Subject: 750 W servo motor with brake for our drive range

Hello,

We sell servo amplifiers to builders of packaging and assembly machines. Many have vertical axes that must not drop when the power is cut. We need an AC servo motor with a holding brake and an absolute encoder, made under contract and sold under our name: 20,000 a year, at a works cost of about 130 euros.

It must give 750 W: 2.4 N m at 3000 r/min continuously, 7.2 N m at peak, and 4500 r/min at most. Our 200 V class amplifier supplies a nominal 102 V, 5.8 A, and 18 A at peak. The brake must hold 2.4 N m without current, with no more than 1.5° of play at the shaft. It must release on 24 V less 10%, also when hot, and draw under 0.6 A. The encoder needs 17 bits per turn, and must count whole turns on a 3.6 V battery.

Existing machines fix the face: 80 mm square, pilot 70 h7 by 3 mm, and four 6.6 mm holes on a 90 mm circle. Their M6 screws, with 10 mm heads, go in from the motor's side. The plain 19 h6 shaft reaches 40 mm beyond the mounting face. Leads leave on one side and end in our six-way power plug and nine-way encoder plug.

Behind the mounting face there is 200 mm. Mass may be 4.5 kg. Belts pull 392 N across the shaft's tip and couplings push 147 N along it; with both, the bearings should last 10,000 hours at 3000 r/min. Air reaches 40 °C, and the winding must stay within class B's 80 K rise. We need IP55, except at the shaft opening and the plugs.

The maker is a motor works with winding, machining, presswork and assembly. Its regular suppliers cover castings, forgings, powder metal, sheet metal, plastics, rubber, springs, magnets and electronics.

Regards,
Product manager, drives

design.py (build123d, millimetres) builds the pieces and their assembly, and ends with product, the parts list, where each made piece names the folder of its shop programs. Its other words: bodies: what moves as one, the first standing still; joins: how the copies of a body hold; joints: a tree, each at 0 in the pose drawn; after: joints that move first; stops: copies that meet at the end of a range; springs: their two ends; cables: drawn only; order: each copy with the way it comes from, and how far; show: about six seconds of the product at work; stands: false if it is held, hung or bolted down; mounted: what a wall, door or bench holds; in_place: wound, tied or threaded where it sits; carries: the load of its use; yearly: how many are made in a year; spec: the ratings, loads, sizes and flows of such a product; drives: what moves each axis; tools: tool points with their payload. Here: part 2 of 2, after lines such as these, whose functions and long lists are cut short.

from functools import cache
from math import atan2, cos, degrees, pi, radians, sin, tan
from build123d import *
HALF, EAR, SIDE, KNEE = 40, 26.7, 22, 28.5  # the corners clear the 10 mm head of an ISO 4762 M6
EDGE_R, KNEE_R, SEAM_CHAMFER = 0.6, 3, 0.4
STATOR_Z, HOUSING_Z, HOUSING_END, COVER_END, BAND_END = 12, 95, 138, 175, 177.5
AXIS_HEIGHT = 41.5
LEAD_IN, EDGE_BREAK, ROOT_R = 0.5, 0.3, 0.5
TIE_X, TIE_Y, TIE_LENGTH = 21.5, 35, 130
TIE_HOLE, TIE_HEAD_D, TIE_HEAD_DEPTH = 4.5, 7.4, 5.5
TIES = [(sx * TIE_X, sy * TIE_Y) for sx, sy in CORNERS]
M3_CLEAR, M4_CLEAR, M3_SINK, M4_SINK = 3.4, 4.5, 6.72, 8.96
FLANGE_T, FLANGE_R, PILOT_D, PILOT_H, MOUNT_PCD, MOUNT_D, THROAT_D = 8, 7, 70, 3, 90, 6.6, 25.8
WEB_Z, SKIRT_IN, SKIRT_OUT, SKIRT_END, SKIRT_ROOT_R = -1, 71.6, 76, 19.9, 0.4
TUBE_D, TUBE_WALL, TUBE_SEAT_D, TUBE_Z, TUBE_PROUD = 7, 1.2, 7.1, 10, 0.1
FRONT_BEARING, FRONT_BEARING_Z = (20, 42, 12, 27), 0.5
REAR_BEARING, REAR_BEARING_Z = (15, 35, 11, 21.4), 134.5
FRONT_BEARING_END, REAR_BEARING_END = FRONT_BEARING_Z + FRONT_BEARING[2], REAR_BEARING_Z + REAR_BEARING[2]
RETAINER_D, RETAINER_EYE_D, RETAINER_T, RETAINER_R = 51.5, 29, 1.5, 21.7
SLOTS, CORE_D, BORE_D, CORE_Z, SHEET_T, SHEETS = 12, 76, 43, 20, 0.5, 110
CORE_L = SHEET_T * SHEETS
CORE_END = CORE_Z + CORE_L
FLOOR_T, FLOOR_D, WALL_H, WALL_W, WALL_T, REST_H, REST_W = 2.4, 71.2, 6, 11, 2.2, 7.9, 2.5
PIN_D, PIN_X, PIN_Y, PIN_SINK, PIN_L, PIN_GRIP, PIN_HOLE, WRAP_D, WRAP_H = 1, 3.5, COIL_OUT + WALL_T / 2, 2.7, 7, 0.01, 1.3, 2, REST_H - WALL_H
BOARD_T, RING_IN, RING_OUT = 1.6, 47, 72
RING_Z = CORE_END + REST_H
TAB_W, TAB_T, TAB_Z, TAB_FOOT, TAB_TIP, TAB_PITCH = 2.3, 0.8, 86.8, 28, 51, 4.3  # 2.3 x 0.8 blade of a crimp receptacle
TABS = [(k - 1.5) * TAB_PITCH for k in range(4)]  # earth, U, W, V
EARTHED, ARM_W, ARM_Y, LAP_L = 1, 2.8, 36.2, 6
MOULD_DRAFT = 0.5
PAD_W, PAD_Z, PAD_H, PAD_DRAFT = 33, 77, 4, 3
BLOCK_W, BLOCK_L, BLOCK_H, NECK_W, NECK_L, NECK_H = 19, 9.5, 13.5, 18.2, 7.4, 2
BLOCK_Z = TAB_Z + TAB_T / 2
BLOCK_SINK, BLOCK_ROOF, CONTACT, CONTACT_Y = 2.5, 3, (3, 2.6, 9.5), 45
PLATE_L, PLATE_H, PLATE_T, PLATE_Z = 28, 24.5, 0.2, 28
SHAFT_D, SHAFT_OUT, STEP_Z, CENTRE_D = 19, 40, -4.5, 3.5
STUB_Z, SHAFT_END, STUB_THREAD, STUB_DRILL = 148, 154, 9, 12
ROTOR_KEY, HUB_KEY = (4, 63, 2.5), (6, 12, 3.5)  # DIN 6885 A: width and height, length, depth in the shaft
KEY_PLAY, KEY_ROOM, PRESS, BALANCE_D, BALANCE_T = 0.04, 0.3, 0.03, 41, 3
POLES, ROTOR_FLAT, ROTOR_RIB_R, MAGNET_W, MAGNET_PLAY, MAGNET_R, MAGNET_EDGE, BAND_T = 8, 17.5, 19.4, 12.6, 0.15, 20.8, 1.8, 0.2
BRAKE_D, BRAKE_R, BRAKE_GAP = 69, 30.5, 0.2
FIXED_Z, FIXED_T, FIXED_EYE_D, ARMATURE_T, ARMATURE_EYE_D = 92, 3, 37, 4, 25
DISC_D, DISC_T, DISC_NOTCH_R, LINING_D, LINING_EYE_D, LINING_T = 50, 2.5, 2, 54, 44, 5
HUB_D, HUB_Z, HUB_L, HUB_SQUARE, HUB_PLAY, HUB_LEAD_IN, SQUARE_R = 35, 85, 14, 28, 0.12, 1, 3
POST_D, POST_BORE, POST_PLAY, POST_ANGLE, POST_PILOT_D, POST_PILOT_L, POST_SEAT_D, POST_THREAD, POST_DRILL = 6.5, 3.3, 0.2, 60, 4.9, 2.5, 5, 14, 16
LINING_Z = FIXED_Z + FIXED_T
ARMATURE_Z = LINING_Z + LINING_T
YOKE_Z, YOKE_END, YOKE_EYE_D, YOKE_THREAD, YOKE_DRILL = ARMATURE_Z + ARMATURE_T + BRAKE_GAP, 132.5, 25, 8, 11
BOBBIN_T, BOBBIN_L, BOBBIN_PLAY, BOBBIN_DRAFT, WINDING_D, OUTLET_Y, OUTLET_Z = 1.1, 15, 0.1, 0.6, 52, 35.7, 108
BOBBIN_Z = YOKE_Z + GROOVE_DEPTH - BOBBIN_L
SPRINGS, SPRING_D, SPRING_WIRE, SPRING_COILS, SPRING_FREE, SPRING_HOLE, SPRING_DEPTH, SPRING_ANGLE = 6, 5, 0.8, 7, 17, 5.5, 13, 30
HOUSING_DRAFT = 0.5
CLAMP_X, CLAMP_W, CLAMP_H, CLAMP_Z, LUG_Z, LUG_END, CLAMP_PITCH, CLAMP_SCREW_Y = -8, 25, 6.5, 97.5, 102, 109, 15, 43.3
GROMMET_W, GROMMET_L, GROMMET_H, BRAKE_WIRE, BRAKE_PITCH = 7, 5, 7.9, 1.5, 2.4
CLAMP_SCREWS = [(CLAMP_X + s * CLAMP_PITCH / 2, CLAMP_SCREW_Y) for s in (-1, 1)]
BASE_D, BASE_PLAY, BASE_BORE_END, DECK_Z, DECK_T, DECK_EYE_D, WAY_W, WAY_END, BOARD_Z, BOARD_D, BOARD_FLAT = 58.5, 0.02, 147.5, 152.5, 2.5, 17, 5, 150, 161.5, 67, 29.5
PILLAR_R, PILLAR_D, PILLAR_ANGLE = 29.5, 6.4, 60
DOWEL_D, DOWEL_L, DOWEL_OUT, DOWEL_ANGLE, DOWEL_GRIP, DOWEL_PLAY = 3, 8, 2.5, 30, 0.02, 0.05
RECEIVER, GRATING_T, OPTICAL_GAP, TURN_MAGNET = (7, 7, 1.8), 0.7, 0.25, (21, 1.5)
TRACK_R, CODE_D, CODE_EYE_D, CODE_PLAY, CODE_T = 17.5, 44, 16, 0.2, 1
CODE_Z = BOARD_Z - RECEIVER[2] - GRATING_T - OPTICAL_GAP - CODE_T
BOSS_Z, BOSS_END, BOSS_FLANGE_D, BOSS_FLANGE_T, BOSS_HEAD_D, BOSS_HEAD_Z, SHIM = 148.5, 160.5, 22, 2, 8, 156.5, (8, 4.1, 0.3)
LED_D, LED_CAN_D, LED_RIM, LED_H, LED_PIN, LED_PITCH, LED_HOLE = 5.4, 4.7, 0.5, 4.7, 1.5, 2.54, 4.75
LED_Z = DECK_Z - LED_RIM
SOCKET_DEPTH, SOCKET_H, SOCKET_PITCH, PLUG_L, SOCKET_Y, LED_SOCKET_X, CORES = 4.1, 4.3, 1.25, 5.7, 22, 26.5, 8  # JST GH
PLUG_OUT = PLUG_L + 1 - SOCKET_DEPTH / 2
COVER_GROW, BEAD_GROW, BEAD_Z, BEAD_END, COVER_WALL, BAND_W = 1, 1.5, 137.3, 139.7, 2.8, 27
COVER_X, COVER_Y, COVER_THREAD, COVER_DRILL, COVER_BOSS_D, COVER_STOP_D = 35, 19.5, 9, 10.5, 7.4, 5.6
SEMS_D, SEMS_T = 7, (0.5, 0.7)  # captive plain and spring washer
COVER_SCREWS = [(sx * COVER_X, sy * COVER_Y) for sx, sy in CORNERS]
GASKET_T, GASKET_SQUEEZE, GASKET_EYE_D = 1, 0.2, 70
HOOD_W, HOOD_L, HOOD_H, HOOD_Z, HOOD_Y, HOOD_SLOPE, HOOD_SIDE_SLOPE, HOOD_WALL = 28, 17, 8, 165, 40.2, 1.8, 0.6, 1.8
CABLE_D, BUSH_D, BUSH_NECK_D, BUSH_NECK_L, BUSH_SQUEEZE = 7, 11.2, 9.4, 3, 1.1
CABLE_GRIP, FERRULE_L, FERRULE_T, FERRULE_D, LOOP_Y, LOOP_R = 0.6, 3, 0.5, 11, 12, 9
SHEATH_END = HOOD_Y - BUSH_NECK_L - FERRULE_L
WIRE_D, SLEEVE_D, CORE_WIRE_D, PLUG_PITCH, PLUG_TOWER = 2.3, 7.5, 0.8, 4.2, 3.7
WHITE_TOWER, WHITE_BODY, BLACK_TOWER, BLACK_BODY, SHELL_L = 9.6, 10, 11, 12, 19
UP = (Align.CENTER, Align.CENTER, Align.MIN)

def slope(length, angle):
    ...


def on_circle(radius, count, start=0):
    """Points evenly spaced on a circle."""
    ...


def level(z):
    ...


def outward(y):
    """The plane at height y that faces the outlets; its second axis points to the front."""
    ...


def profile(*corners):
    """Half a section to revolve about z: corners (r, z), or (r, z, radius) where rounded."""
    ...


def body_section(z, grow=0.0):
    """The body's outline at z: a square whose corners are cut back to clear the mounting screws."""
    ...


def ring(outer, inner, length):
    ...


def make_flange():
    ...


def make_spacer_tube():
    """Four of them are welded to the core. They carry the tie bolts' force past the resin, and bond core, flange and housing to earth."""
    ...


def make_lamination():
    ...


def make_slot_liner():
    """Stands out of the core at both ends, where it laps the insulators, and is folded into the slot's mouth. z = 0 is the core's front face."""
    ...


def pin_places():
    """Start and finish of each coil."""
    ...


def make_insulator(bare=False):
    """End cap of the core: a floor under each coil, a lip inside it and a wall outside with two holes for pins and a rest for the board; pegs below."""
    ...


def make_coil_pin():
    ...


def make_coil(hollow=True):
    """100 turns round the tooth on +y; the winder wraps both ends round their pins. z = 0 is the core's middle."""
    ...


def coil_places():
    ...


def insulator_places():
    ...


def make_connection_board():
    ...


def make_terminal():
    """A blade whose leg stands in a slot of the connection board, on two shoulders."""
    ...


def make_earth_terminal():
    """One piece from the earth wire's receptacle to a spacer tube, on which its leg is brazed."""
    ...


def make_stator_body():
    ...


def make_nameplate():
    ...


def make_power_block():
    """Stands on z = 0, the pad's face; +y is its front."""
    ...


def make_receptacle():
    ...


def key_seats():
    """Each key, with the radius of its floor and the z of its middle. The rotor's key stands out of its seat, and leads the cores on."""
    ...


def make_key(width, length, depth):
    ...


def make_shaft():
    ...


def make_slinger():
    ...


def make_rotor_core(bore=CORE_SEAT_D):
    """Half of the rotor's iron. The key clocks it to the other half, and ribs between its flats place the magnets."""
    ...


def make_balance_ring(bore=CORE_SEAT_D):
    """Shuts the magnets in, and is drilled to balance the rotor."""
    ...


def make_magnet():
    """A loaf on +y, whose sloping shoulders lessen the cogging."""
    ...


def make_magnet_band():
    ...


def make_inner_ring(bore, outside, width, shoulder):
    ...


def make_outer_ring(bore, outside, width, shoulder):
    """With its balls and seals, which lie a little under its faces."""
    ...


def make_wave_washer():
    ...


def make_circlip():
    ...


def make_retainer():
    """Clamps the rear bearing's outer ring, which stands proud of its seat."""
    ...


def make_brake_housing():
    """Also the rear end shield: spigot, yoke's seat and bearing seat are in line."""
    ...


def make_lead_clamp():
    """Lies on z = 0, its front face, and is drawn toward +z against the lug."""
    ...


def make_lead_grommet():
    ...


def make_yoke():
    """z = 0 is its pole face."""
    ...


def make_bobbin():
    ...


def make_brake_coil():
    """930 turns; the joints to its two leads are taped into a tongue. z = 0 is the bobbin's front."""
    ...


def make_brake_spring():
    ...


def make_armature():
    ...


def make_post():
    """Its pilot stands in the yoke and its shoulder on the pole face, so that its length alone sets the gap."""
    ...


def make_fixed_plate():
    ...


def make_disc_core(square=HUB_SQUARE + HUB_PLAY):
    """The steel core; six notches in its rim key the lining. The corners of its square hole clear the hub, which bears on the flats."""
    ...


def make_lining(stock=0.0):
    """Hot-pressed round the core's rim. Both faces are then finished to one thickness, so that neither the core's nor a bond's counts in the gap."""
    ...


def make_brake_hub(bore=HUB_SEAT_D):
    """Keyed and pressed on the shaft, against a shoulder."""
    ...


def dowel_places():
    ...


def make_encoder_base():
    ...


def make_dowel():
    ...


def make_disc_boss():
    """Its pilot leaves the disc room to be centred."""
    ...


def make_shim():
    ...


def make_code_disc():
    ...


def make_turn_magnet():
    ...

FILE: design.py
def make_led():
    """TO-46 can with a lens."""
    with BuildPart() as led:
        revolve(profile((0, 0), (LED_D / 2, 0), (LED_D / 2, LED_RIM), (LED_CAN_D / 2, LED_RIM), (LED_CAN_D / 2, LED_H - 1.5), (2, LED_H - 1.5), (2, LED_H, 1.4), (0, LED_H)), Axis.Z)
        with Locations((0, 0, -LED_PIN)), GridLocations(0, LED_PITCH, 1, 2):
            Cylinder(0.22, LED_PIN, align=UP)
    return led.part


def make_receiver():
    with BuildPart() as chip:
        Box(*RECEIVER, align=UP)
    return chip.part


def make_grating():
    with BuildPart() as glass:
        Box(RECEIVER[0] - 1, RECEIVER[1] - 1, GRATING_T, align=UP)
    return glass.part


def make_encoder_board():
    """A flat leaves room for the cable's cores."""
    with BuildPart() as board:
        Cylinder(BOARD_D / 2, BOARD_T, align=UP)
        split(bisect_by=outward(BOARD_FLAT), keep=Keep.BOTTOM)
        with Locations(*on_circle(PILLAR_R, 3, PILLAR_ANGLE)):
            Hole(1.6)
        with Locations(*dowel_places()):
            Hole((DOWEL_D + DOWEL_PLAY) / 2)
    return board.part


def socket_width(ways):
    return (ways - 1) * SOCKET_PITCH + 4.5


def make_board_socket(ways=CORES):
    """Its mouth faces +y; two ribs key the plug."""
    w, depth, h = socket_width(ways), SOCKET_DEPTH, SOCKET_H
    with BuildPart() as socket:
        Box(w, depth, h, align=UP)
        with Locations((0, 0.5, 0.7)):
            Box(w - 2, depth - 1, h - 1.4, align=UP, mode=Mode.SUBTRACT)
        with Locations((0, 0.5, 0.7)), GridLocations(w - 2.6, 0, 2, 1):
            Box(0.6, depth - 1, 0.8, align=UP)
    return socket.part


def make_board_plug(ways=CORES):
    w = socket_width(ways)
    with BuildPart() as plug:
        with Locations((0, 1 - SOCKET_DEPTH / 2, 0.7)):
            Box(w - 1.98, PLUG_L, SOCKET_H - 1.4, align=(Align.CENTER, Align.MIN, Align.MIN))
            with GridLocations(w - 2.6, 0, 2, 1):
                Box(0.8, PLUG_L, 0.9, align=(Align.CENTER, Align.MIN, Align.MIN), mode=Mode.SUBTRACT)
    return plug.part


# ---------------------------------------------------------------- cover


def make_gasket():
    with BuildPart() as gasket:
        extrude(body_section(0, -slope(HOUSING_END - HOUSING_Z, HOUSING_DRAFT)), GASKET_T)
        Hole(GASKET_EYE_D / 2)
        with Locations(*COVER_SCREWS):
            Hole(COVER_STOP_D / 2 + 0.15)
    return gasket.part


def band_outline(inset, z):
    """The raised band across the cover's rear face, seen from the side."""
    w, rise = BAND_W / 2 - inset, BAND_END - COVER_END
    return [(-w - 1.5, z), (w + 1.5, z), (w, z + rise), (-w, z + rise)]


def make_encoder_cover():
    seat, roof = HOUSING_END + GASKET_T - GASKET_SQUEEZE, COVER_END - COVER_WALL
    lean = slope(COVER_END - BEAD_END, MOULD_DRAFT)
    with BuildPart() as room:
        loft([body_section(seat, COVER_GROW - COVER_WALL), body_section(roof, COVER_GROW - COVER_WALL - lean)], ruled=True)
        fillet(room.edges().group_by(Axis.Z)[-1], ROOT_R)
        with BuildSketch(Plane.YZ):
            Polygon(*band_outline(COVER_WALL / 2, roof), align=None)
        extrude(amount=HALF - 3, both=True)
        with Locations(*[(x, y, seat) for x, y in COVER_SCREWS]):  # screw bosses, run into the corners
            Cone(COVER_BOSS_D / 2, COVER_BOSS_D / 2 + lean, roof - seat, align=UP, mode=Mode.SUBTRACT)
    with BuildPart() as band:
        with BuildSketch(Plane.YZ):
            Polygon(*band_outline(0, COVER_END), align=None)
        extrude(amount=HALF + COVER_GROW - lean - 0.7, both=True)
        fillet(band.edges().group_by(Axis.Z)[-1], 0.8)
    with BuildPart() as bead:
        extrude(body_section(BEAD_Z, BEAD_GROW), BEAD_END - BEAD_Z)
        fillet(bead.edges().group_by(Axis.Z)[-1], 0.4)
    with BuildPart() as cover:
        extrude(body_section(BEAD_END, COVER_GROW), COVER_END - BEAD_END, taper=MOULD_DRAFT)
        fillet(cover.edges().group_by(Axis.Z)[-1], EDGE_R)
        add(bead.part)
        add(band.part)
        extrude(body_section(BEAD_Z, -0.2), seat - BEAD_Z, mode=Mode.SUBTRACT)  # the bead laps over the housing
        add(room.part.solids().sort_by(SortBy.VOLUME)[-1], mode=Mode.SUBTRACT)
        with Locations(*[(x, y, HOUSING_END) for x, y in COVER_SCREWS]):  # stops, which set the gasket's squeeze
            Cylinder(COVER_STOP_D / 2, seat - HOUSING_END, align=UP)
            Cone(M3_CLEAR / 2 + lean, M3_CLEAR / 2 - 0.05, COVER_END - HOUSING_END, align=UP, mode=Mode.SUBTRACT)
        with BuildSketch(outward(HOOD_Y)):  # seat of the hood
            with Locations((0, -HOOD_Z)):
                RectangleRounded(HOOD_W + 0.1, HOOD_L + 0.1, 1)
        extrude(amount=2, mode=Mode.SUBTRACT)
        with BuildSketch(outward(HOOD_Y)):
            with Locations((0, -HOOD_Z)):
                Circle(BUSH_NECK_D / 2)
        extrude(amount=-2 * COVER_WALL, mode=Mode.SUBTRACT)
    return cover.part


def hood_level(z, inset):
    """The hood's outline at height z; +y is its sloping front."""
    side, front, rear = (s * z / HOOD_H for s in (HOOD_SIDE_SLOPE, HOOD_SLOPE, 0.2))
    with BuildSketch(level(z)) as outline:
        with Locations((0, (rear - front) / 2)):
            RectangleRounded(HOOD_W - 2 * (side + inset), HOOD_L - front - rear - 2 * inset, 1)
    return outline.sketch


def make_cable_hood():
    with BuildPart() as hood:
        loft([hood_level(0, 0), hood_level(HOOD_H, 0)], ruled=True)
        fillet(hood.edges().group_by(Axis.Z)[-1], EDGE_R)
        loft([hood_level(0, HOOD_WALL), hood_level(HOOD_H - HOOD_WALL, HOOD_WALL)], ruled=True, mode=Mode.SUBTRACT)
        fillet(hood.edges(Select.LAST).group_by(Axis.Z)[-1], ROOT_R)
        Hole(CABLE_D / 2 + 0.1)
        with Locations((0, HOOD_L / 2 - HOOD_SLOPE + 0.7, HOOD_H - 2.6)):  # dimple
            Cone(0.8, 1.2, 3, align=UP, mode=Mode.SUBTRACT)
    return hood.part


def make_cable_grommet():
    r, top = (CABLE_D - CABLE_GRIP) / 2, HOOD_H - HOOD_WALL + BUSH_SQUEEZE
    with BuildPart() as grommet:
        revolve(profile((r, -BUSH_NECK_L), (BUSH_NECK_D / 2 - 0.3, -BUSH_NECK_L), (BUSH_NECK_D / 2, 0.5 - BUSH_NECK_L), (BUSH_NECK_D / 2, 0), (BUSH_D / 2, 0), (BUSH_D / 2 - 0.3, top, 0.5), (r, top)), Axis.Z)
    return grommet.part


def make_ferrule():
    """Crimped on the sheath inside the cover; its flange is wider than the hole, and takes a pull on the cable."""
    r, neck = CABLE_D / 2, FERRULE_L - FERRULE_T
    with BuildPart() as ferrule:
        revolve(profile((r, 0), (r + FERRULE_T, 0), (r + FERRULE_T, neck), (FERRULE_D / 2, neck), (FERRULE_D / 2, FERRULE_L), (r, FERRULE_L)), Axis.Z)
    return ferrule.part


# ---------------------------------------------------------------- plugs, ties and screws


def plug_towers(columns, rows, length):
    with BuildSketch() as towers:
        with GridLocations(PLUG_PITCH, PLUG_PITCH, columns, rows):
            RectangleRounded(PLUG_TOWER, PLUG_TOWER, 0.5)
    extrude(towers.sketch, length)
    with GridLocations(PLUG_PITCH, PLUG_PITCH, columns, rows):
        Box(2.3, 2.3, length - 2, align=UP, mode=Mode.SUBTRACT)


def plug_latch(y, start, end):
    """A thumb latch on the -y face, hooked at its tip."""
    with BuildSketch(Plane.YZ) as latch:
        Polygon((-y, end - 6), (-y, end - 3.5), (-y - 1.4, end - 3.5), (-y - 1.8, end), (-y - 2.9, end), (-y - 2.4, start + 1.5), (-y - 1.2, start), (-y - 0.4, start + 2), (-y - 1.3, start + 2), (-y - 1.4, end - 6), align=None)
    extrude(latch.sketch, 1.8, both=True)


def make_power_plug():
    """Six ways at 4.2 pitch; z = 0 is its mating face."""
    with BuildPart() as plug:
        plug_towers(3, 2, WHITE_TOWER)
        with Locations((0, 0, WHITE_TOWER)):
            Box(3 * PLUG_PITCH + 1.2, 2 * PLUG_PITCH + 1.2, WHITE_BODY, align=UP)
        with Locations((0, 0, WHITE_TOWER + WHITE_BODY - 1)):
            Box(3 * PLUG_PITCH + 2.2, 2 * PLUG_PITCH + 1.2, 1, align=UP)
        plug_latch(PLUG_PITCH + 0.6, 4, WHITE_TOWER + WHITE_BODY - 1)
    return plug.part


def make_encoder_plug():
    """Nine ways in three rows, in a backshell whose two screws clamp the cable."""
    body, shell = 3 * PLUG_PITCH + 1.4, BLACK_TOWER + BLACK_BODY - 2
    with BuildPart() as plug:
        plug_towers(3, 3, BLACK_TOWER)
        with Locations((0, 0, BLACK_TOWER)):
            Box(body, body, BLACK_BODY, align=UP)
        plug_latch(body / 2, 5, shell - 1)
        for z, w, h in ((0, 17.5, 17.5), (8, 17.5, 17.5), (13, 17, 12), (SHELL_L, 17, 12)):
            with BuildSketch(level(shell + z)):
                RectangleRounded(w, h, 1.5)
        loft(ruled=True)
        with Locations(outward(6).location * Pos(0, -(shell + SHELL_L - 3), 0)), GridLocations(11.5, 0, 2, 1):
            Cylinder(1.9, 0.8, align=UP)
    return plug.part


def make_cable_tie():
    with BuildPart() as tie:
        with Locations((0.8, 0, -1.25)):
            add(ring(SLEEVE_D + 3.7, SLEEVE_D + 1.7, 2.5))
        with Locations((0.8, SLEEVE_D / 2 + 3.1, 0)):
            Box(4.5, 3.6, 4.5)
    return tie.part


def shank(d, length):
    c = 0.12 * d
    revolve(profile((0, 0), (d / 2, 0), (d / 2, c - length), (d / 2 - c, -length), (0, -length)), Axis.Z)


def hex_socket(across, top, depth):
    with BuildSketch(level(top)) as socket:
        RegularPolygon(across / 2, 6, major_radius=False)
    extrude(socket.sketch, -depth, mode=Mode.SUBTRACT)


def make_cap_screw(d, length):
    head, key = {3: (5.5, 2.5), 4: (7, 3)}[d]
    with BuildPart() as screw:
        shank(d, length)
        revolve(profile((0, 0), (head / 2, 0), (head / 2, 0.9 * d), (head / 2 - 0.1 * d, d), (0, d)), Axis.Z)
        hex_socket(key, d, 0.55 * d)
    return screw.part


def make_countersunk_screw(d, length):
    head, key = {3: (M3_SINK, 2), 4: (M4_SINK, 2.5)}[d]
    with BuildPart() as screw:
        shank(d, length)
        revolve(profile((0, 0), (head / 2, 0), (0, -head / 2)), Axis.Z)
        hex_socket(key, 0, 0.44 * d)
    return screw.part


def make_pan_screw(d, length):
    head, height = {2.5: (5, 2.1), 3: (5.6, 2.4)}[d]
    with BuildPart() as screw:
        shank(d, length)
        revolve(profile((0, 0), (head / 2, 0), (head / 2, height, 0.58 * height), (0, height)), Axis.Z)
        with BuildSketch(level(height)):
            Rectangle(d, 0.22 * d)
            Rectangle(0.22 * d, d)
        extrude(amount=-0.55 * height, mode=Mode.SUBTRACT)
    return screw.part


def make_sems_screw(d, length):
    """A pan screw with a captive plain and spring washer; z = 0 is the face that bears on the work."""
    plain, spring = SEMS_T
    with BuildPart() as screw:
        with Locations((0, 0, plain + spring)):
            add(make_pan_screw(d, length))
        revolve(profile((0, 0), (SEMS_D / 2, 0), (SEMS_D / 2, plain), (0.85 * d, plain), (0.85 * d, plain + spring), (0, plain + spring)), Axis.Z)
    return screw.part


# ---------------------------------------------------------------- places and leads

MOTOR = Plane(origin=(0, 0, AXIS_HEIGHT), x_dir=(0, 1, 0), z_dir=(1, 0, 0)).location
FLIP, UPRIGHT, SIDEWAYS = Rot(180, 0, 0), Rot(-90, 0, 0), Rot(0, 0, -90)
WHITE_PLUG = Plane(origin=(-9, 111, 2.9), x_dir=(2, -1, -1), z_dir=(2, -1, 5)).location
BLACK_PLUG = Plane(origin=(6, 88, 7), x_dir=(-1, 0, 1), z_dir=(3, 4, 3)).location
SLEEVE = [((87, 0, 128), (0, 0.1, 1)), ((84.5, 10, 144), (-0.2, 1, 0.5)), ((82, 26, 145), (-0.2, 1, -0.3)), ((62, 62, 114), (-0.6, 0.5, -0.7)),
          ((43.5, 77, 94), (-0.5, 0.4, -0.7)), ((21, 95, 59), (-0.5, 0.3, -0.8)), ((4.5, 104, 32), (-2, 1, -5))]
TIED = (2, 4)  # the stations of the sleeve at which the brake leads are tied to it
REAR, FRONT, ABOVE, BELOW = [1, 0, 0], [-1, 0, 0], [0, 0, 1], [0, 0, -1]


def on(z, x=0.0, y=0.0):
    return MOTOR * Pos(x, y, z)


def spot(place, x=0.0, y=0.0, z=0.0):
    return [round(v, 2) for v in (place * Pos(x, y, z)).position]


def at(z, x=0.0, y=0.0):
    return spot(on(z, x, y))


def way_in(plug):
    return [round(-v, 3) for v in Plane(plug).z_dir]


def sleeve_place(k):
    """A frame on the sleeve: z along it, x toward the side on which the brake leads run."""
    point, way = Vector(SLEEVE[k][0]), Vector(SLEEVE[k][1]).normalized()
    side = Vector(-1, -0.7, 0)
    return Plane(origin=point, x_dir=side - way * side.dot(way), z_dir=way).location


def cable(d, finish, *stations):
    return {"d": d, "finish": finish, "through": [["frame", list(point), list(way)] for point, way in stations]}


def plug_way(number):
    """Where a lead enters the white plug: ways 1 to 3 lie in one row, and 4 to 6 beside them, under the latch."""
    row, column = divmod(number - 1, 3)
    return spot(WHITE_PLUG, (column - 1) * PLUG_PITCH, (0.5 - row) * PLUG_PITCH, WHITE_TOWER + WHITE_BODY), way_in(WHITE_PLUG)


def power_wire(tab, finish, lay, way):
    inside = [(spot(sleeve_place(k), *lay), SLEEVE[k][1]) for k in range(len(SLEEVE))]
    return cable(WIRE_D, finish, (at(BLOCK_Z, tab, CONTACT_Y + CONTACT[2]), ABOVE), (at(BLOCK_Z, tab, HALF + PAD_H + BLOCK_H + 2), ABOVE), *inside, plug_way(way))


def brake_lead(s, way, *droop):
    x, beside = CLAMP_X + s * BRAKE_PITCH / 2, lambda k: (spot(sleeve_place(k), SLEEVE_D / 2 + 0.7, s * 0.8), SLEEVE[k][1])
    return cable(BRAKE_WIRE, "dark grey plastic", (at(OUTLET_Z, x, OUTLET_Y), FRONT), (at(LUG_Z + 5, x, OUTLET_Y), FRONT), (at(LUG_Z, x, OUTLET_Y + 5), ABOVE),
                 (at(LUG_Z, x, HALF + CLAMP_H + 1), ABOVE), ((93.5, -6.5 + s * 0.8, 110), (-0.4, 0.1, 1)), ((86, -4.5, 131 + s * 1.6), (-0.4, 0.4, 1)), beside(TIED[0]),
                 ((68, 37 + s * 0.6, 138 + s * 0.6), (-0.8, 0.7, -0.1)), ((53, 52 + s * 0.8, 133), (-0.3, 0.6, -0.7)), beside(TIED[1]), *droop, plug_way(way))


def led_wire(s):
    """Under the deck, out through the skirt and up the outside of the cup to its plug, so that it never comes near the disc."""
    y, way, start, bend = s * LED_PITCH / 2, s * SOCKET_PITCH / 2, LED_Z - LED_PIN, 3.2 * CORE_WIRE_D
    plug, top = LED_SOCKET_X + PLUG_OUT, BOARD_Z + BOARD_T + SOCKET_H / 2
    return cable(CORE_WIRE_D, "red plastic" if s > 0 else "black plastic", (at(start, TRACK_R, y), FRONT), (at(start - bend, TRACK_R + bend, y), [0, 1, 0]), (at(start - bend, plug + 1, y), [0, 1, 0]),
                 (at(start, plug + 1 + bend, y), REAR), (at(top - bend, plug + 1 + bend, way), REAR), (at(top, plug + 1, way), [0, -1, 0]), (at(top, plug, way), [0, -1, 0]))


def encoder_core(k, finish):
    """From the board's plug through a loop under the cover's roof, so that the cover can be held 40 mm off while the plug goes in."""
    x, y, z, bend = (k - (CORES - 1) / 2) * SOCKET_PITCH, SOCKET_Y + PLUG_OUT, BOARD_Z + BOARD_T + SOCKET_H / 2, 3.2 * CORE_WIRE_D
    lay, layer = (k // 2 - 1.5) * 1.1 * CORE_WIRE_D, (k % 2 - 0.5) * 1.1 * CORE_WIRE_D
    roof, r = z + 2 * bend + layer, LOOP_R + lay
    return cable(CORE_WIRE_D, finish, (at(z, x, y), ABOVE), (at(z + bend, x, y + bend), REAR), (at(z + 2 * bend, x, y), BELOW), (at(roof, lay, LOOP_Y), BELOW),
                 (at(roof, -LOOP_R, LOOP_Y - r), [0, -1, 0]), (at(roof, -LOOP_R - r, LOOP_Y), ABOVE), (at(HOOD_Z + 2 + layer, -LOOP_R - 3 - 0.7 * lay, y + 1 + 0.7 * lay), [-0.4, 1, 0.6]),
                 (at(HOOD_Z + layer, -5, y + 3.8 + 0.8 * lay), [-0.1, 1, 0.1]), (at(HOOD_Z + layer, -lay, SHEATH_END + 1), ABOVE))


if __name__ == "__main__":
    lamination, liner, insulator, coil, coil_pin = make_lamination(), make_slot_liner(), make_insulator(), make_coil(), make_coil_pin()
    tube, terminal, receptacle = make_spacer_tube(), make_terminal(), make_receptacle()
    rotor_core, balance_ring, magnet = make_rotor_core(), make_balance_ring(), make_magnet()
    rotor_key_place, hub_key_place = (on(z, 0, floor) * UPRIGHT for _, floor, z in key_seats())
    spring, post, dowel, tie = make_brake_spring(), make_post(), make_dowel(), make_cable_tie()
    dowels = [on(BOARD_Z + DOWEL_OUT - DOWEL_L, x, y) for x, y in dowel_places()] + [on(HOUSING_END - DOWEL_OUT, *dowel_places()[0])]
    tie_bolt, retainer_screw = make_cap_screw(4, TIE_LENGTH), make_pan_screw(3, 8)
    post_screw, yoke_screw = make_countersunk_screw(3, 25), make_countersunk_screw(4, 12)
    clamp_screw, board_screw, cover_screw = make_pan_screw(2.5, 10), make_pan_screw(3, 30), make_sems_screw(3, 45)
    assembly = Compound(children=[
        MOTOR * make_flange(),  # Flange-1
        MOTOR * make_stator_body(),  # Stator body-1
        *[on(CORE_Z + k * SHEET_T) * lamination for k in range(SHEETS)],  # Lamination
        *[on(TUBE_Z, x, y) * tube for x, y in TIES],  # Spacer tube
        on(TAB_Z) * make_earth_terminal(),  # Earth terminal-1
        *[on(CORE_Z) * Rot(0, 0, 360 * (k + 0.5) / SLOTS) * liner for k in range(SLOTS)],  # Slot liner
        *[MOTOR * place * insulator for place in insulator_places()],  # Insulator
        *[on(CORE_END + WALL_H - PIN_SINK, x, y) * coil_pin for x, y in pin_places()],  # Coil pin
        *[MOTOR * place * coil for place in coil_places()],  # Stator coil
        on(RING_Z) * make_connection_board(),  # Connection board-1
        *[on(TAB_Z, x) * terminal for x in TABS[1:]],  # Terminal
        *[on(BLOCK_Z, x, CONTACT_Y) * UPRIGHT * receptacle for x in TABS],  # Receptacle
        on(BLOCK_Z, 0, HALF + PAD_H) * UPRIGHT * make_power_block(),  # Power block-1
        on(PLATE_Z, HALF) * Rot(0, 90, 0) * make_nameplate(),  # Nameplate-1
        MOTOR * make_shaft(),  # Shaft-1
        rotor_key_place * make_key(*ROTOR_KEY),  # Rotor key-1
        *[on(CORE_Z + k * CORE_L / 2) * rotor_core for k in range(2)],  # Rotor core
        *[on(CORE_Z) * Rot(0, 0, 360 * (k + 0.5) / POLES) * magnet for k in range(POLES)],  # Rotor magnet
        *[on(z) * balance_ring for z in (CORE_Z - BALANCE_T, CORE_END)],  # Balance ring
        on(CORE_Z) * make_magnet_band(),  # Magnet band-1
        MOTOR * make_slinger(),  # Slinger-1
        on(WEB_Z) * make_wave_washer(),  # Wave washer-1
        on(FRONT_BEARING_Z) * make_inner_ring(*FRONT_BEARING),  # Front bearing inner ring-1
        on(FRONT_BEARING_Z) * make_outer_ring(*FRONT_BEARING),  # Front bearing outer ring-1
        on(REAR_BEARING_Z) * make_inner_ring(*REAR_BEARING),  # Rear bearing inner ring-1
        on(REAR_BEARING_Z) * make_outer_ring(*REAR_BEARING),  # Rear bearing outer ring-1
        on(REAR_BEARING_END) * make_circlip(),  # Circlip-1
        on(REAR_BEARING_END) * make_retainer(),  # Bearing retainer-1
        *[on(REAR_BEARING_END + RETAINER_T, x, y) * retainer_screw for x, y in on_circle(RETAINER_R, 3, PILLAR_ANGLE)],  # Retainer screw
        hub_key_place * make_key(*HUB_KEY),  # Hub key-1
        on(HUB_Z) * make_brake_hub(),  # Brake hub-1
        MOTOR * make_brake_housing(),  # Brake housing-1
        *[on(HOUSING_END - TIE_HEAD_DEPTH, x, y) * tie_bolt for x, y in TIES],  # Tie bolt
        on(YOKE_Z) * make_yoke(),  # Brake yoke-1
        *[on(HOUSING_END, x, y) * yoke_screw for x, y in on_circle(BRAKE_R, 3)],  # Yoke screw
        on(BOBBIN_Z) * make_bobbin(),  # Brake bobbin-1
        on(BOBBIN_Z) * make_brake_coil(),  # Brake coil-1
        *[on(YOKE_Z - BRAKE_GAP, x, y) * spring for x, y in on_circle(BRAKE_R, SPRINGS, SPRING_ANGLE)],  # Brake spring
        on(ARMATURE_Z) * make_armature(),  # Armature-1
        on(LINING_Z + (LINING_T - DISC_T) / 2) * make_disc_core(),  # Friction disc-1
        on(LINING_Z) * make_lining(),  # Brake lining-1
        *[on(LINING_Z, x, y) * post for x, y in on_circle(BRAKE_R, 3, POST_ANGLE)],  # Brake post
        on(FIXED_Z) * make_fixed_plate(),  # Fixed plate-1
        *[on(FIXED_Z, x, y) * FLIP * post_screw for x, y in on_circle(BRAKE_R, 3, POST_ANGLE)],  # Post screw
        on(LUG_Z, CLAMP_X, HALF + CLAMP_H - GROMMET_H) * UPRIGHT * make_lead_grommet(),  # Lead grommet-1
        on(CLAMP_Z, CLAMP_X, HALF) * make_lead_clamp(),  # Lead clamp-1
        *[on(CLAMP_Z, x, y) * FLIP * clamp_screw for x, y in CLAMP_SCREWS],  # Clamp screw
        MOTOR * make_encoder_base(),  # Encoder base-1
        *[place * dowel for place in dowels],  # Dowel
        on(LED_Z, TRACK_R) * make_led(),  # Encoder LED-1
        on(SHAFT_END) * make_shim(),  # Boss shim-1
        MOTOR * make_disc_boss(),  # Disc boss-1
        on(CODE_Z) * make_code_disc(),  # Code disc-1
        on(CODE_Z + CODE_T) * make_turn_magnet(),  # Turn magnet-1
        on(BOSS_HEAD_Z) * make_cap_screw(4, 10),  # Boss screw-1
        on(BOARD_Z) * make_encoder_board(),  # Encoder board-1

        on(BOARD_Z - RECEIVER[2], TRACK_R) * make_receiver(),  # Photodiode array-1
        on(BOARD_Z - RECEIVER[2] - GRATING_T, TRACK_R) * make_grating(),  # Fixed grating-1
        on(BOARD_Z + BOARD_T, 0, SOCKET_Y) * make_board_socket(),  # Board socket-1
        on(BOARD_Z + BOARD_T, 0, SOCKET_Y) * make_board_plug(),  # Board plug-1
        on(BOARD_Z + BOARD_T, LED_SOCKET_X) * SIDEWAYS * make_board_socket(2),  # LED socket-1
        on(BOARD_Z + BOARD_T, LED_SOCKET_X) * SIDEWAYS * make_board_plug(2),  # LED plug-1
        *[on(BOARD_Z + BOARD_T, x, y) * board_screw for x, y in on_circle(PILLAR_R, 3, PILLAR_ANGLE)],  # Board screw
        on(HOUSING_END) * make_gasket(),  # Cover gasket-1
        MOTOR * make_encoder_cover(),  # Encoder cover-1
        on(HOOD_Z, 0, HOOD_Y) * UPRIGHT * make_cable_grommet(),  # Cable grommet-1
        on(HOOD_Z, 0, HOOD_Y) * UPRIGHT * make_cable_hood(),  # Cable hood-1
        on(HOOD_Z, 0, SHEATH_END) * UPRIGHT * make_ferrule(),  # Cable ferrule-1
        *[on(COVER_END, x, y) * cover_screw for x, y in COVER_SCREWS],  # Cover screw
        WHITE_PLUG * make_power_plug(),  # Power plug-1
        BLACK_PLUG * make_encoder_plug(),  # Encoder plug-1
        *[sleeve_place(k) * tie for k in TIED],  # Cable tie
    ])


def copies(name, count):
    return [f"{name}-{k + 1}" for k in range(count)]


def made(name, material, finish, **more):
    return {name: {"folder": name.lower().replace(" ", "_"), "material": material, "finish": finish, **more}}


def bought(name, what, material=None, finish=None, grams=None, **more):
    return {name: {"bought": what, **{k: v for k, v in (("material", material), ("finish", finish), ("grams", grams)) if v}, **more}}


def thread(d, pitch, start, end, male=True):
    return [{"male": male, "d": d, "pitch": pitch, "from": [0, 0, start], "to": [0, 0, end]}]


def put(names, way, travel):
    return {"put": [names] if isinstance(names, str) else names, "from": way, "travel": travel}


TUBES, PINS, COILS = copies("Spacer tube", 4), copies("Coil pin", 2 * SLOTS), copies("Stator coil", SLOTS)
MOULDED_IN = ["Flange-1", *copies("Lamination", SHEETS), *TUBES, *copies("Slot liner", SLOTS), *copies("Insulator", 2), *PINS, *COILS, "Connection board-1", *copies("Terminal", 3), "Earth terminal-1"]

product = {
    "name": "750 W AC servo motor with holding brake and absolute encoder",
    "yearly": 20000,
    "pieces": {
        **made("Flange", "aluminium A380", "aluminium"),
        **made("Stator body", "bakelite", "#56555a plastic"),
        **made("Lamination", "electrical steel M400-50A", "steel"),
        **made("Spacer tube", "mild steel S235", "steel"),
        **made("Earth terminal", "brass C260", "silver"),
        **bought("Slot liner", "aramid slot paper 0.25 mm, cut and folded", "card", "#e6dcc0 plastic", 0.5),
        **made("Insulator", "PBT-GF30 V0", "#e8e4d8 plastic"),
        **bought("Coil pin", "tinned bobbin terminal pin 1 x 7 with a knurled foot", "brass C260", "tin", 0.05),
        **bought("Stator coil", "enamelled copper wire 0.475 mm, class F, wound to a coil of 100 turns", "copper", "copper", 24),  # only the wire is bought
        **made("Connection board", "FR4", "green"),
        **made("Terminal", "brass C260", "tin"),
        **bought("Receptacle", "crimp receptacle terminal for a 2.3 x 0.8 blade, 20 A", "phosphor bronze", "tin", 0.3),
        **made("Power block", "PBT-GF30 V0", "#232325 plastic"),
        **made("Nameplate", "PET", "white plastic"),
        **made("Shaft", "steel C45", "steel"),
        **bought("Rotor key", "parallel key DIN 6885 A 4 x 4 x 63", "steel C45", "steel", 7.8),
        **made("Rotor core", "sintered steel", "steel"),
        **made("Balance ring", "sintered stainless steel", "stainless steel"),
        **bought("Rotor magnet", "sintered NdFeB N42SH loaf magnet 55 x 12.6 x 3.3, edges 1.8 high within 0.03, nickel plated", "NdFeB", "nickel", 14.9),
        **bought("Magnet band", "glass-epoxy banding tape 0.2 mm", "fabric", "#b9a66b plastic", 2.7),
        **made("Slinger", "stainless steel 303", "stainless steel"),
        **bought("Wave washer", "bearing preload wave washer 41.4 x 34 x 0.45, four waves, 2.5 high, 170 N at 1.5", "spring steel", "blackened steel", 1.6, flexible=True),
        **bought("Front bearing inner ring", "BEARING 6004"),  # 2RZ/C3: non-contact seals
        **bought("Front bearing outer ring", "BEARING 6004"),
        **bought("Rear bearing inner ring", "BEARING 6202"),  # 2RZ/C3: non-contact seals, which keep the brake's dust from the encoder and do not heat it
        **bought("Rear bearing outer ring", "BEARING 6202"),
        **bought("Circlip", "circlip DIN 471 15 x 1", "spring steel", "blackened steel", 0.7, flexible=True),
        **made("Bearing retainer", "steel DC01", "zinc steel"),
        **bought("Retainer screw", "ISO7045 M3x8"),
        **made("Brake hub", "sintered steel", "steel"),
        **bought("Hub key", "parallel key DIN 6885 A 6 x 6 x 12", "steel C45", "steel", 3),
        **made("Brake housing", "aluminium A380", "#111213 paint"),
        **bought("Tie bolt", f"socket-head motor tie bolt M4 x {TIE_LENGTH}, class 10.9", "alloy steel 42CrMo4", "blackened steel", 14, threads=thread(4, 0.7, 20 - TIE_LENGTH, -TIE_LENGTH)),
        **made("Brake yoke", "mild steel S235", "zinc steel"),
        **bought("Yoke screw", "ISO10642 M4x12"),
        **made("Brake bobbin", "PBT-GF30 V0", "#e8e4d8 plastic"),
        **bought("Brake coil", "enamelled copper wire 0.236 mm, class F, wound to a solenoid coil 24 V 10.8 W, 53 ohm", "copper", "copper", 54),  # only the wire is bought
        **made("Brake spring", "spring steel", "steel"),
        **made("Armature", "mild steel S235", "nickel"),
        **made("Friction disc", "steel DC01", "steel"),
        **made("Brake lining", "bakelite", "#5b4632 plastic"),  # a phenolic friction compound with a static friction of 0.4 or more on nickel, not the plain resin
        **made("Brake post", "free-cutting steel 11SMnPb30", "steel"),
        **made("Fixed plate", "mild steel S235", "nickel"),
        **bought("Post screw", "ISO10642 M3x25"),
        **made("Lead grommet", "rubber NBR", "black rubber"),
        **made("Lead clamp", "PBT-GF30 V0", "#111213 plastic"),
        **bought("Clamp screw", "ISO7045 M2.5x10", finish="zinc steel"),
        **made("Encoder base", "aluminium A380", "aluminium"),
        **bought("Dowel", "ISO2338 3x8"),
        **bought("Encoder LED", "infrared LED 850 nm 20 mA, TO-46 with lens, pins insulated from the can", "steel", "nickel", 0.4),
        **bought("Boss shim", "shim DIN 988 4 x 8 x 0.3, chosen from 0.1 to 0.5 in steps of 0.05", "spring steel", "steel", 0.1),
        **made("Disc boss", "aluminium 6061-T6", "aluminium"),
        **bought("Code disc", "chrome-on-glass absolute code disc 44 x 16 x 1, 17 bit", "glass", "clear", 3.3),
        **bought("Turn magnet", "bonded NdFeB ring magnet 21 x 16 x 1.5, two poles across its diameter, Br 0.6 T", "NdFeB", "dark grey plastic", 1.3),
        **bought("Boss screw", "ISO4762 M4x10 A4-70", "stainless steel 316", "stainless steel"),  # non-magnetic, so that it leads no flux from the brake to the turn sensors
        **made("Encoder board", "FR4", "green"),
        **bought("Photodiode array", "photodiode array sensor with interpolator, 3.3 V, optical QFN 7 x 7", "epoxy", "black plastic", 0.2),
        **bought("Fixed grating", "chrome-on-glass reticle 6 x 6 x 0.7", "glass", "clear", 0.1),
        **bought("Board socket", "JST GH socket SM08B-GHS-TB, 8 ways, 1 A", "PA6", "white plastic", 0.3),
        **bought("Board plug", "JST GH plug GHR-08V-S with crimp contacts, 8 ways, 1 A", "PBT-GF30", "white plastic", 0.2),
        **bought("LED socket", "JST GH socket SM02B-GHS-TB, 2 ways, 1 A", "PA6", "white plastic", 0.1),
        **bought("LED plug", "JST GH plug GHR-02V-S with crimp contacts, 2 ways, 1 A", "PBT-GF30", "white plastic", 0.1),
        **bought("Board screw", "ISO7045 M3x30"),
        **made("Cover gasket", "rubber NBR", "black rubber"),
        **made("Encoder cover", "PBT-GF30 V0", "#1b1c1e plastic"),
        **made("Cable grommet", "rubber NBR", "black rubber"),
        **made("Cable hood", "PBT-GF30 V0", "#1b1c1e plastic"),
        **bought("Cable ferrule", "flanged crimp ferrule for a 7 mm cable", "brass C260", "tin", 0.5),
        **bought("Cover screw", "long pan-head machine screw with captive spring and plain washers, JIS B 1188 M3 x 45", "cold-heading steel C10C", "zinc steel", 3.1, threads=thread(3, 0.5, -20, sum(SEMS_T) - 45)),
        **bought("Power plug", "Molex 5557-06R plug with crimp contacts, 6 ways, 600 V 9 A", "PA6", "#f1ece0 plastic", 4),
        **bought("Encoder plug", "AMP 1-172169-9 plug with crimp contacts and cable clamp backshell, 9 ways", "PA6", "black plastic", 10),
        **bought("Cable tie", "nylon cable tie 2.5 mm", "PA6", "black plastic", 0.3),
    },
    "bodies": {
        "frame": ["Flange-1"],
        "rotor": ["Shaft-1", "Rotor key-1", *copies("Rotor core", 2), *copies("Balance ring", 2), *copies("Rotor magnet", POLES), "Magnet band-1", "Slinger-1", "Front bearing inner ring-1",
                  "Rear bearing inner ring-1", "Circlip-1", "Hub key-1", "Brake hub-1", "Boss shim-1", "Disc boss-1", "Code disc-1", "Turn magnet-1", "Boss screw-1"],
        "armature": ["Armature-1"],
        "friction disc": ["Friction disc-1", "Brake lining-1"],
    },
    "joins": [
        *[[a, b, "weld"] for a, b in zip(copies("Lamination", SHEETS), copies("Lamination", SHEETS)[1:])],  # laser seams along the stack
        *[[name, f"Lamination-{k}", "weld"] for name in TUBES for k in (1, SHEETS)],  # a laser seam along each tube, over all the sheets
        ["Earth terminal-1", TUBES[EARTHED], "solder"],  # silver braze, by induction
        *[[name, "Insulator-1", "press"] for name in PINS],
        *[[name, cap, "tie"] for name in COILS for cap in copies("Insulator", 2)],
        *[[COILS[k // 2], name, "solder"] for k, name in enumerate(PINS)],
        *[[name, "Connection board-1", "solder"] for name in PINS + copies("Terminal", 3)],
        *[["Stator body-1", name, "overmould"] for name in MOULDED_IN],
        *[[a, b, "press"] for a, b in zip(copies("Receptacle", 4), ["Earth terminal-1", *copies("Terminal", 3)])],  # sprung push-on contacts, shut in by the block
        ["Power block-1", "Stator body-1", "glue"],  # epoxy in its seat, which also pots the chambers and the wires' holes
        ["Stator body-1", "Brake housing-1", "glue"],  # a liquid gasket that only seals, in the gap that the tubes leave; their ends stay bare
        ["Nameplate-1", "Stator body-1", "glue"],
        *[[name, "Shaft-1", "press"] for name in [*copies("Rotor core", 2), *copies("Balance ring", 2), "Slinger-1", "Front bearing inner ring-1", "Rear bearing inner ring-1", "Brake hub-1"]],
        ["Rear bearing outer ring-1", "Brake housing-1", "glue"],  # retaining compound fills the seat's play; the retainer holds
        *[[name, other, "glue"] for name in copies("Rotor magnet", POLES) for other in (*copies("Rotor core", 2), "Magnet band-1")],
        ["Circlip-1", "Shaft-1", "snap"],
        ["Brake coil-1", "Brake bobbin-1", "tie"],
        ["Brake bobbin-1", "Brake yoke-1", "glue"],  # potted in epoxy
        ["Brake lining-1", "Friction disc-1", "overmould"],
        *[[name, "Encoder base-1", "press"] for name in copies("Dowel", 3)],
        ["Encoder LED-1", "Encoder base-1", "glue"],
        ["Code disc-1", "Disc boss-1", "glue"],
        ["Turn magnet-1", "Disc boss-1", "glue"],
        ["Photodiode array-1", "Encoder board-1", "solder"],
        ["Fixed grating-1", "Photodiode array-1", "glue"],
        *[[f"{name} socket-1", "Encoder board-1", "solder"] for name in ("Board", "LED")],
        *[[f"{name} plug-1", f"{name} socket-1", "press"] for name in ("Board", "LED")],  # latched, and comes out by hand
        ["Cable hood-1", "Encoder cover-1", "weld"],  # ultrasonic
    ],
    # Screws that clamp metal are set with thread locker, which also seals the tie bolts; these take 2 N m.
    # The cover's screws go in dry at 0.25 N m, which is 14 MPa under their washers; the gasket seals round each.
    "joints": [
        {"name": "brake", "type": "slide", "on": "frame", "moves": "armature", "at": at(ARMATURE_Z), "axis": REAR, "range": [0, BRAKE_GAP]},
        {"name": "shaft", "type": "hinge", "on": "frame", "moves": "rotor", "at": at(0), "axis": REAR, "after": {"brake": BRAKE_GAP}},
        {"name": "disc float", "type": "slide", "on": "rotor", "moves": "friction disc", "at": at(LINING_Z), "axis": REAR, "range": [0, BRAKE_GAP], "after": {"brake": BRAKE_GAP}},
    ],
    "stops": [
        {"joint": "brake", "at": 0, "between": ["Armature-1", "Brake lining-1"]},
        {"joint": "brake", "at": BRAKE_GAP, "between": ["Armature-1", "Brake yoke-1"]},
        {"joint": "disc float", "at": 0, "between": ["Brake lining-1", "Fixed plate-1"]},
        {"joint": "disc float", "at": BRAKE_GAP, "between": ["Brake lining-1", "Armature-1"]},
    ],
    # Six springs of 31 N on two faces of 24.6 mean radius, friction 0.4: the brake holds 3.6 N m, and its rated 2.4 down to a friction of 0.27.
    # The gap is the post less the plated armature and the lining; the posts are sorted by length, and chosen for a gap of 0.2 to 0.22 when new.
    # The coil releases the brake in 40 ms at 24 V and 20 C. Hot and at 21.6 V it still opens it up to a worn gap of 0.31.
    "springs": [{"copy": name, "from": ["armature", at(YOKE_Z - BRAKE_GAP, x, y)], "to": ["frame", at(YOKE_Z + SPRING_DEPTH, x, y)]}
                for name, (x, y) in zip(copies("Brake spring", SPRINGS), on_circle(BRAKE_R, SPRINGS, SPRING_ANGLE))],
    # 100 turns a phase give 0.43 N m/A when hot: 2.4 N m within 5.8 A and 7.2 N m within 18 A. Rated at 3000 r/min; at the top speed of 4500 the back EMF is 118 V.
    # At the rated load the winding loses 48 W and the iron 18 W. With the flange on a plate of 0.55 K/W the winding rises about 70 K, of the 80 K that class B allows.
    "drives": [
        {"joint": "shaft", "by": ["Stator coil-1", "Rotor magnet-1"], "rated": 2.4, "peak": 7.2, "speed": 4500 * 6, "brake": True},
    ],
    "tools": [{"on": "Shaft-1", "at": at(-SHAFT_OUT), "payload_kg": 40}],  # the 392 N that may act across the shaft's tip
    # Breaker, amplifier with its overcurrent and overload trips, the brake's fuse, relay and surge absorber, the battery and the stop circuit stand in the cabinet.
    # The stop button cuts the amplifier and drops the brake relay.
    # White plug: 1 U, 2 V, 3 W, 4 earth, 5 and 6 brake.
    # U, V, W: from the amplifier, 102 V, 5.8 A, 18 A peak; white plug, red, white and black wires, receptacles, terminals, connection board, pins, 12 coils in star.
    # Earth: white plug, green-yellow wire, earth terminal of the phases' section, brazed to Spacer tube-2. The tubes are welded to the core, and the tie bolts clamp them between bare faces of flange and housing.
    # Brake: 24 V, 0.45 A from its own supply through the relay; white plug, two dark leads, brake coil.
    # Encoder: 5 V, 0.1 A and a 3.6 V battery from the amplifier; black plug, shielded cable with two serial pairs, board plug; the board feeds receiver and turn sensors, and the LED through its plug.
    "cables": [
        power_wire(TABS[0], "#9ccb3b plastic", (1.7, 0.3), 4),
        power_wire(TABS[1], "red plastic", (-0.3, 1.7), 1),
        power_wire(TABS[2], "black plastic", (0.3, -1.7), 3),
        power_wire(TABS[3], "white plastic", (-1.7, -0.3), 2),
        cable(SLEEVE_D, "black plastic", *SLEEVE),
        brake_lead(1, 5, ((23, 84, 93), (-0.9, 0.4, -0.1)), ((6, 95, 82), (-0.6, 0.4, -0.7)), ((-2.5, 102, 60), (-0.2, 0.2, -1)), ((-3, 100, 35), (0.1, 0.1, -1))),
        brake_lead(-1, 6, ((23, 83, 90.5), (-0.9, 0.4, -0.2)), ((6.5, 92, 80), (-0.5, 0.3, -0.8)), ((4, 94, 62), (0.3, 0.1, -1)), ((6, 95, 42), (-0.3, 0.3, -1))),
        cable(CABLE_D, "#2b2b2d rubber", (at(HOOD_Z, 0, SHEATH_END), ABOVE), (at(HOOD_Z, 0, HOOD_Y + HOOD_H + 2), ABOVE), ((152, 7, 123), (-0.7, 0.5, 0.6)), ((124, 35, 135), (-0.7, 0.7, -0.05)),
              ((87, 70, 117), (-0.6, 0.55, -0.5)), ((60, 104, 78), (-0.45, 0.5, -0.7)), ((41, 122, 49), (-0.4, 0.1, -0.9)), (spot(BLACK_PLUG, z=BLACK_TOWER + BLACK_BODY - 2 + SHELL_L), way_in(BLACK_PLUG))),
        *[encoder_core(k, f"{colour} plastic") for k, colour in enumerate(("red", "black", "orange", "blue", "white", "brown", "purple", "grey"))],
        led_wire(1),
        led_wire(-1),
    ],
    "order": [
        {"put": ["Lamination-1"]},
        *[put(name, REAR, 5) for name in copies("Lamination", SHEETS)[1:]],
        {"group": "earthed tube", "steps": [{"put": [TUBES[EARTHED]]}, put("Earth terminal-1", [0, 1, 0], 10)]},
        put("@earthed tube", REAR, 90),  # the tubes are welded in a jig that takes the core by its bore and front face
        put([name for name in TUBES if name != TUBES[EARTHED]], REAR, 90),
        put(copies("Slot liner", SLOTS), REAR, 80),
        {"group": "rear cap", "steps": [{"put": ["Insulator-1"]}, put(PINS, REAR, 10)]},
        put("@rear cap", REAR, 25),
        put("Insulator-2", FRONT, 15),
        {"put": COILS, "in_place": "wound"},
        {"group": "connections", "steps": [{"put": ["Connection board-1"]}, put(copies("Terminal", 3), REAR, 10)]},
        put("@connections", REAR, 15),
        put("Flange-1", FRONT, 15),  # in the mould, one mandrel takes its bearing seat and the core's bore
        put("Stator body-1", REAR, 90),
        put("Wave washer-1", REAR, 100),  # its seat centres it
        {"group": "rear end", "steps": [
            {"put": ["Shaft-1"]}, put("Rotor key-1", ABOVE, 10), put("Balance ring-1", REAR, 140), put("Rotor core-1", REAR, 140), put("Rotor core-2", REAR, 110),
            put(copies("Rotor magnet", POLES), REAR, 140), put("Balance ring-2", REAR, 85), {"put": ["Magnet band-1"], "in_place": "wound"},
            put("Hub key-1", ABOVE, 10), put("Brake hub-1", REAR, 75),  # the rotor is now magnetised and balanced
            put(["Front bearing inner ring-1", "Front bearing outer ring-1"], FRONT, 60), put("Slinger-1", FRONT, 50),
            {"group": "brake housing", "steps": [
                {"group": "brake", "steps": [
                    {"put": ["Brake yoke-1"]},
                    {"group": "coil", "steps": [{"put": ["Brake bobbin-1"]}, {"put": ["Brake coil-1"], "in_place": "wound"}]},
                    put("@coil", FRONT, 30), put(copies("Brake post", 3), FRONT, 15), put(copies("Brake spring", SPRINGS), FRONT, 25),
                    put("Armature-1", FRONT, 15),  # on the free springs it lies below the posts' ends, so that they guide the disc too
                    {"group": "disc", "steps": [{"put": ["Friction disc-1"]}, put("Brake lining-1", FRONT, 10)]},  # the lining is moulded on
                    put("@disc", FRONT, 10), put("Fixed plate-1", FRONT, 10),
                    put(copies("Post screw", 3), FRONT, 30)]},  # they start with the springs free, and are drawn up with a square gauge centring the disc
                {"put": ["Brake housing-1"]}, put("@brake", FRONT, 45), put(copies("Yoke screw", 3), REAR, 20),
                put("Lead grommet-1", ABOVE, 15), put("Lead clamp-1", FRONT, 15), put(copies("Clamp screw", 2), FRONT, 15)]},
            put("@brake housing", REAR, 65),  # with the brake shut; the upright shaft is turned until the hub enters the disc
            put(["Rear bearing inner ring-1", "Rear bearing outer ring-1"], REAR, 25),  # pressed by its inner ring, with the shaft's nose on the press's bed
            put("Circlip-1", REAR, 15), put("Bearing retainer-1", REAR, 15), put(copies("Retainer screw", 3), REAR, 15)]},
        put("@rear end", REAR, 140),  # between the centres of a guide fixture, which holds it against the magnets' pull until the tie bolts are in
        put(copies("Tie bolt", 4), REAR, 140),
        {"group": "base", "steps": [{"put": ["Encoder base-1"]}, put(copies("Dowel", 2), REAR, 10), put("Dowel-3", FRONT, 10), put("Encoder LED-1", FRONT, 25)]},
        put("@base", REAR, 25),
        {"group": "boss", "steps": [{"put": ["Disc boss-1"]}, put("Boss shim-1", FRONT, 10)]},  # the shim is chosen by gauging shaft and read head, for an optical gap of 0.25 within 0.03
        put("@boss", REAR, 25),
        put("Boss screw-1", REAR, 20),
        put("Code disc-1", REAR, 10),  # centred by its tracks within 0.003 under a microscope, with the shaft turning in its bearings, before the glue is cured
        put("Turn magnet-1", REAR, 10),
        {"group": "board", "steps": [{"put": ["Encoder board-1"]}, put("Photodiode array-1", FRONT, 10), put(["Board socket-1", "LED socket-1"], REAR, 10),
                                     put("Fixed grating-1", FRONT, 10)]},  # set to the board's dowel holes under a microscope
        put("@board", REAR, 15),
        put(copies("Board screw", 3), REAR, 35),
        put("LED plug-1", [0, 1, 0], 10),  # the rotor is then pulled into line by a direct current, and the encoder stores that angle as its zero
        put("Board plug-1", ABOVE, 15),  # it already hangs on the cable, which is in the cover
        put("Cover gasket-1", REAR, 35),
        {"group": "cover", "steps": [{"put": ["Encoder cover-1"]}, put("Cable grommet-1", ABOVE, 15), put("Cable hood-1", ABOVE, 15),
                                     {"put": ["Cable ferrule-1"], "path": [[0, 0, -5], [-40, 0, 0]]}]},
        put("@cover", REAR, 40),
        put(copies("Cover screw", 4), REAR, 50),
        put(copies("Receptacle", 4), ABOVE, 15),
        put("Power block-1", ABOVE, 20),
        put("Nameplate-1", [0, 1, 0], 10),
        put(["Power plug-1", "Encoder plug-1"], [0, 1, 0], 30),  # the leads' crimped contacts snap into them from behind
        {"put": copies("Cable tie", 2), "in_place": "tied"},
    ],
    "show": [
        {"move": {"brake": BRAKE_GAP}, "seconds": 0.4},
        {"move": {"disc float": BRAKE_GAP / 2}, "seconds": 0.2},
        {"move": {"shaft": 1080}, "seconds": 2.5},
        {"move": {"shaft": 720}, "seconds": 1.2},
        {"move": {"shaft": 810}, "seconds": 0.8},
        {"move": {"disc float": 0}, "seconds": 0.2},
        {"move": {"brake": 0}, "seconds": 0.5},
    ],
    "carries": [{"on": ["Shaft-1"], "newtons": 392}],
    "stands": False,
    "mounted": ["Flange-1"],
    "spec": {
        "size": [BAND_END + SHAFT_OUT, None, None], "grams": 4000, "mates": [["Flange-1", f"PCD {MOUNT_PCD}"]], "volts": 102, "watts": 750,
        "ip": 55,  # but for the shaft's opening, which has no oil seal in this version, and the plugs
        "loads": [{"on": "Shaft-1", "newtons": 392, "way": BELOW, "at": at(-SHAFT_OUT)}, {"on": "Shaft-1", "newtons": 147, "way": REAR, "at": at(-SHAFT_OUT)}, {"joint": "shaft", "newton_metres": 7.2}],
    },
}
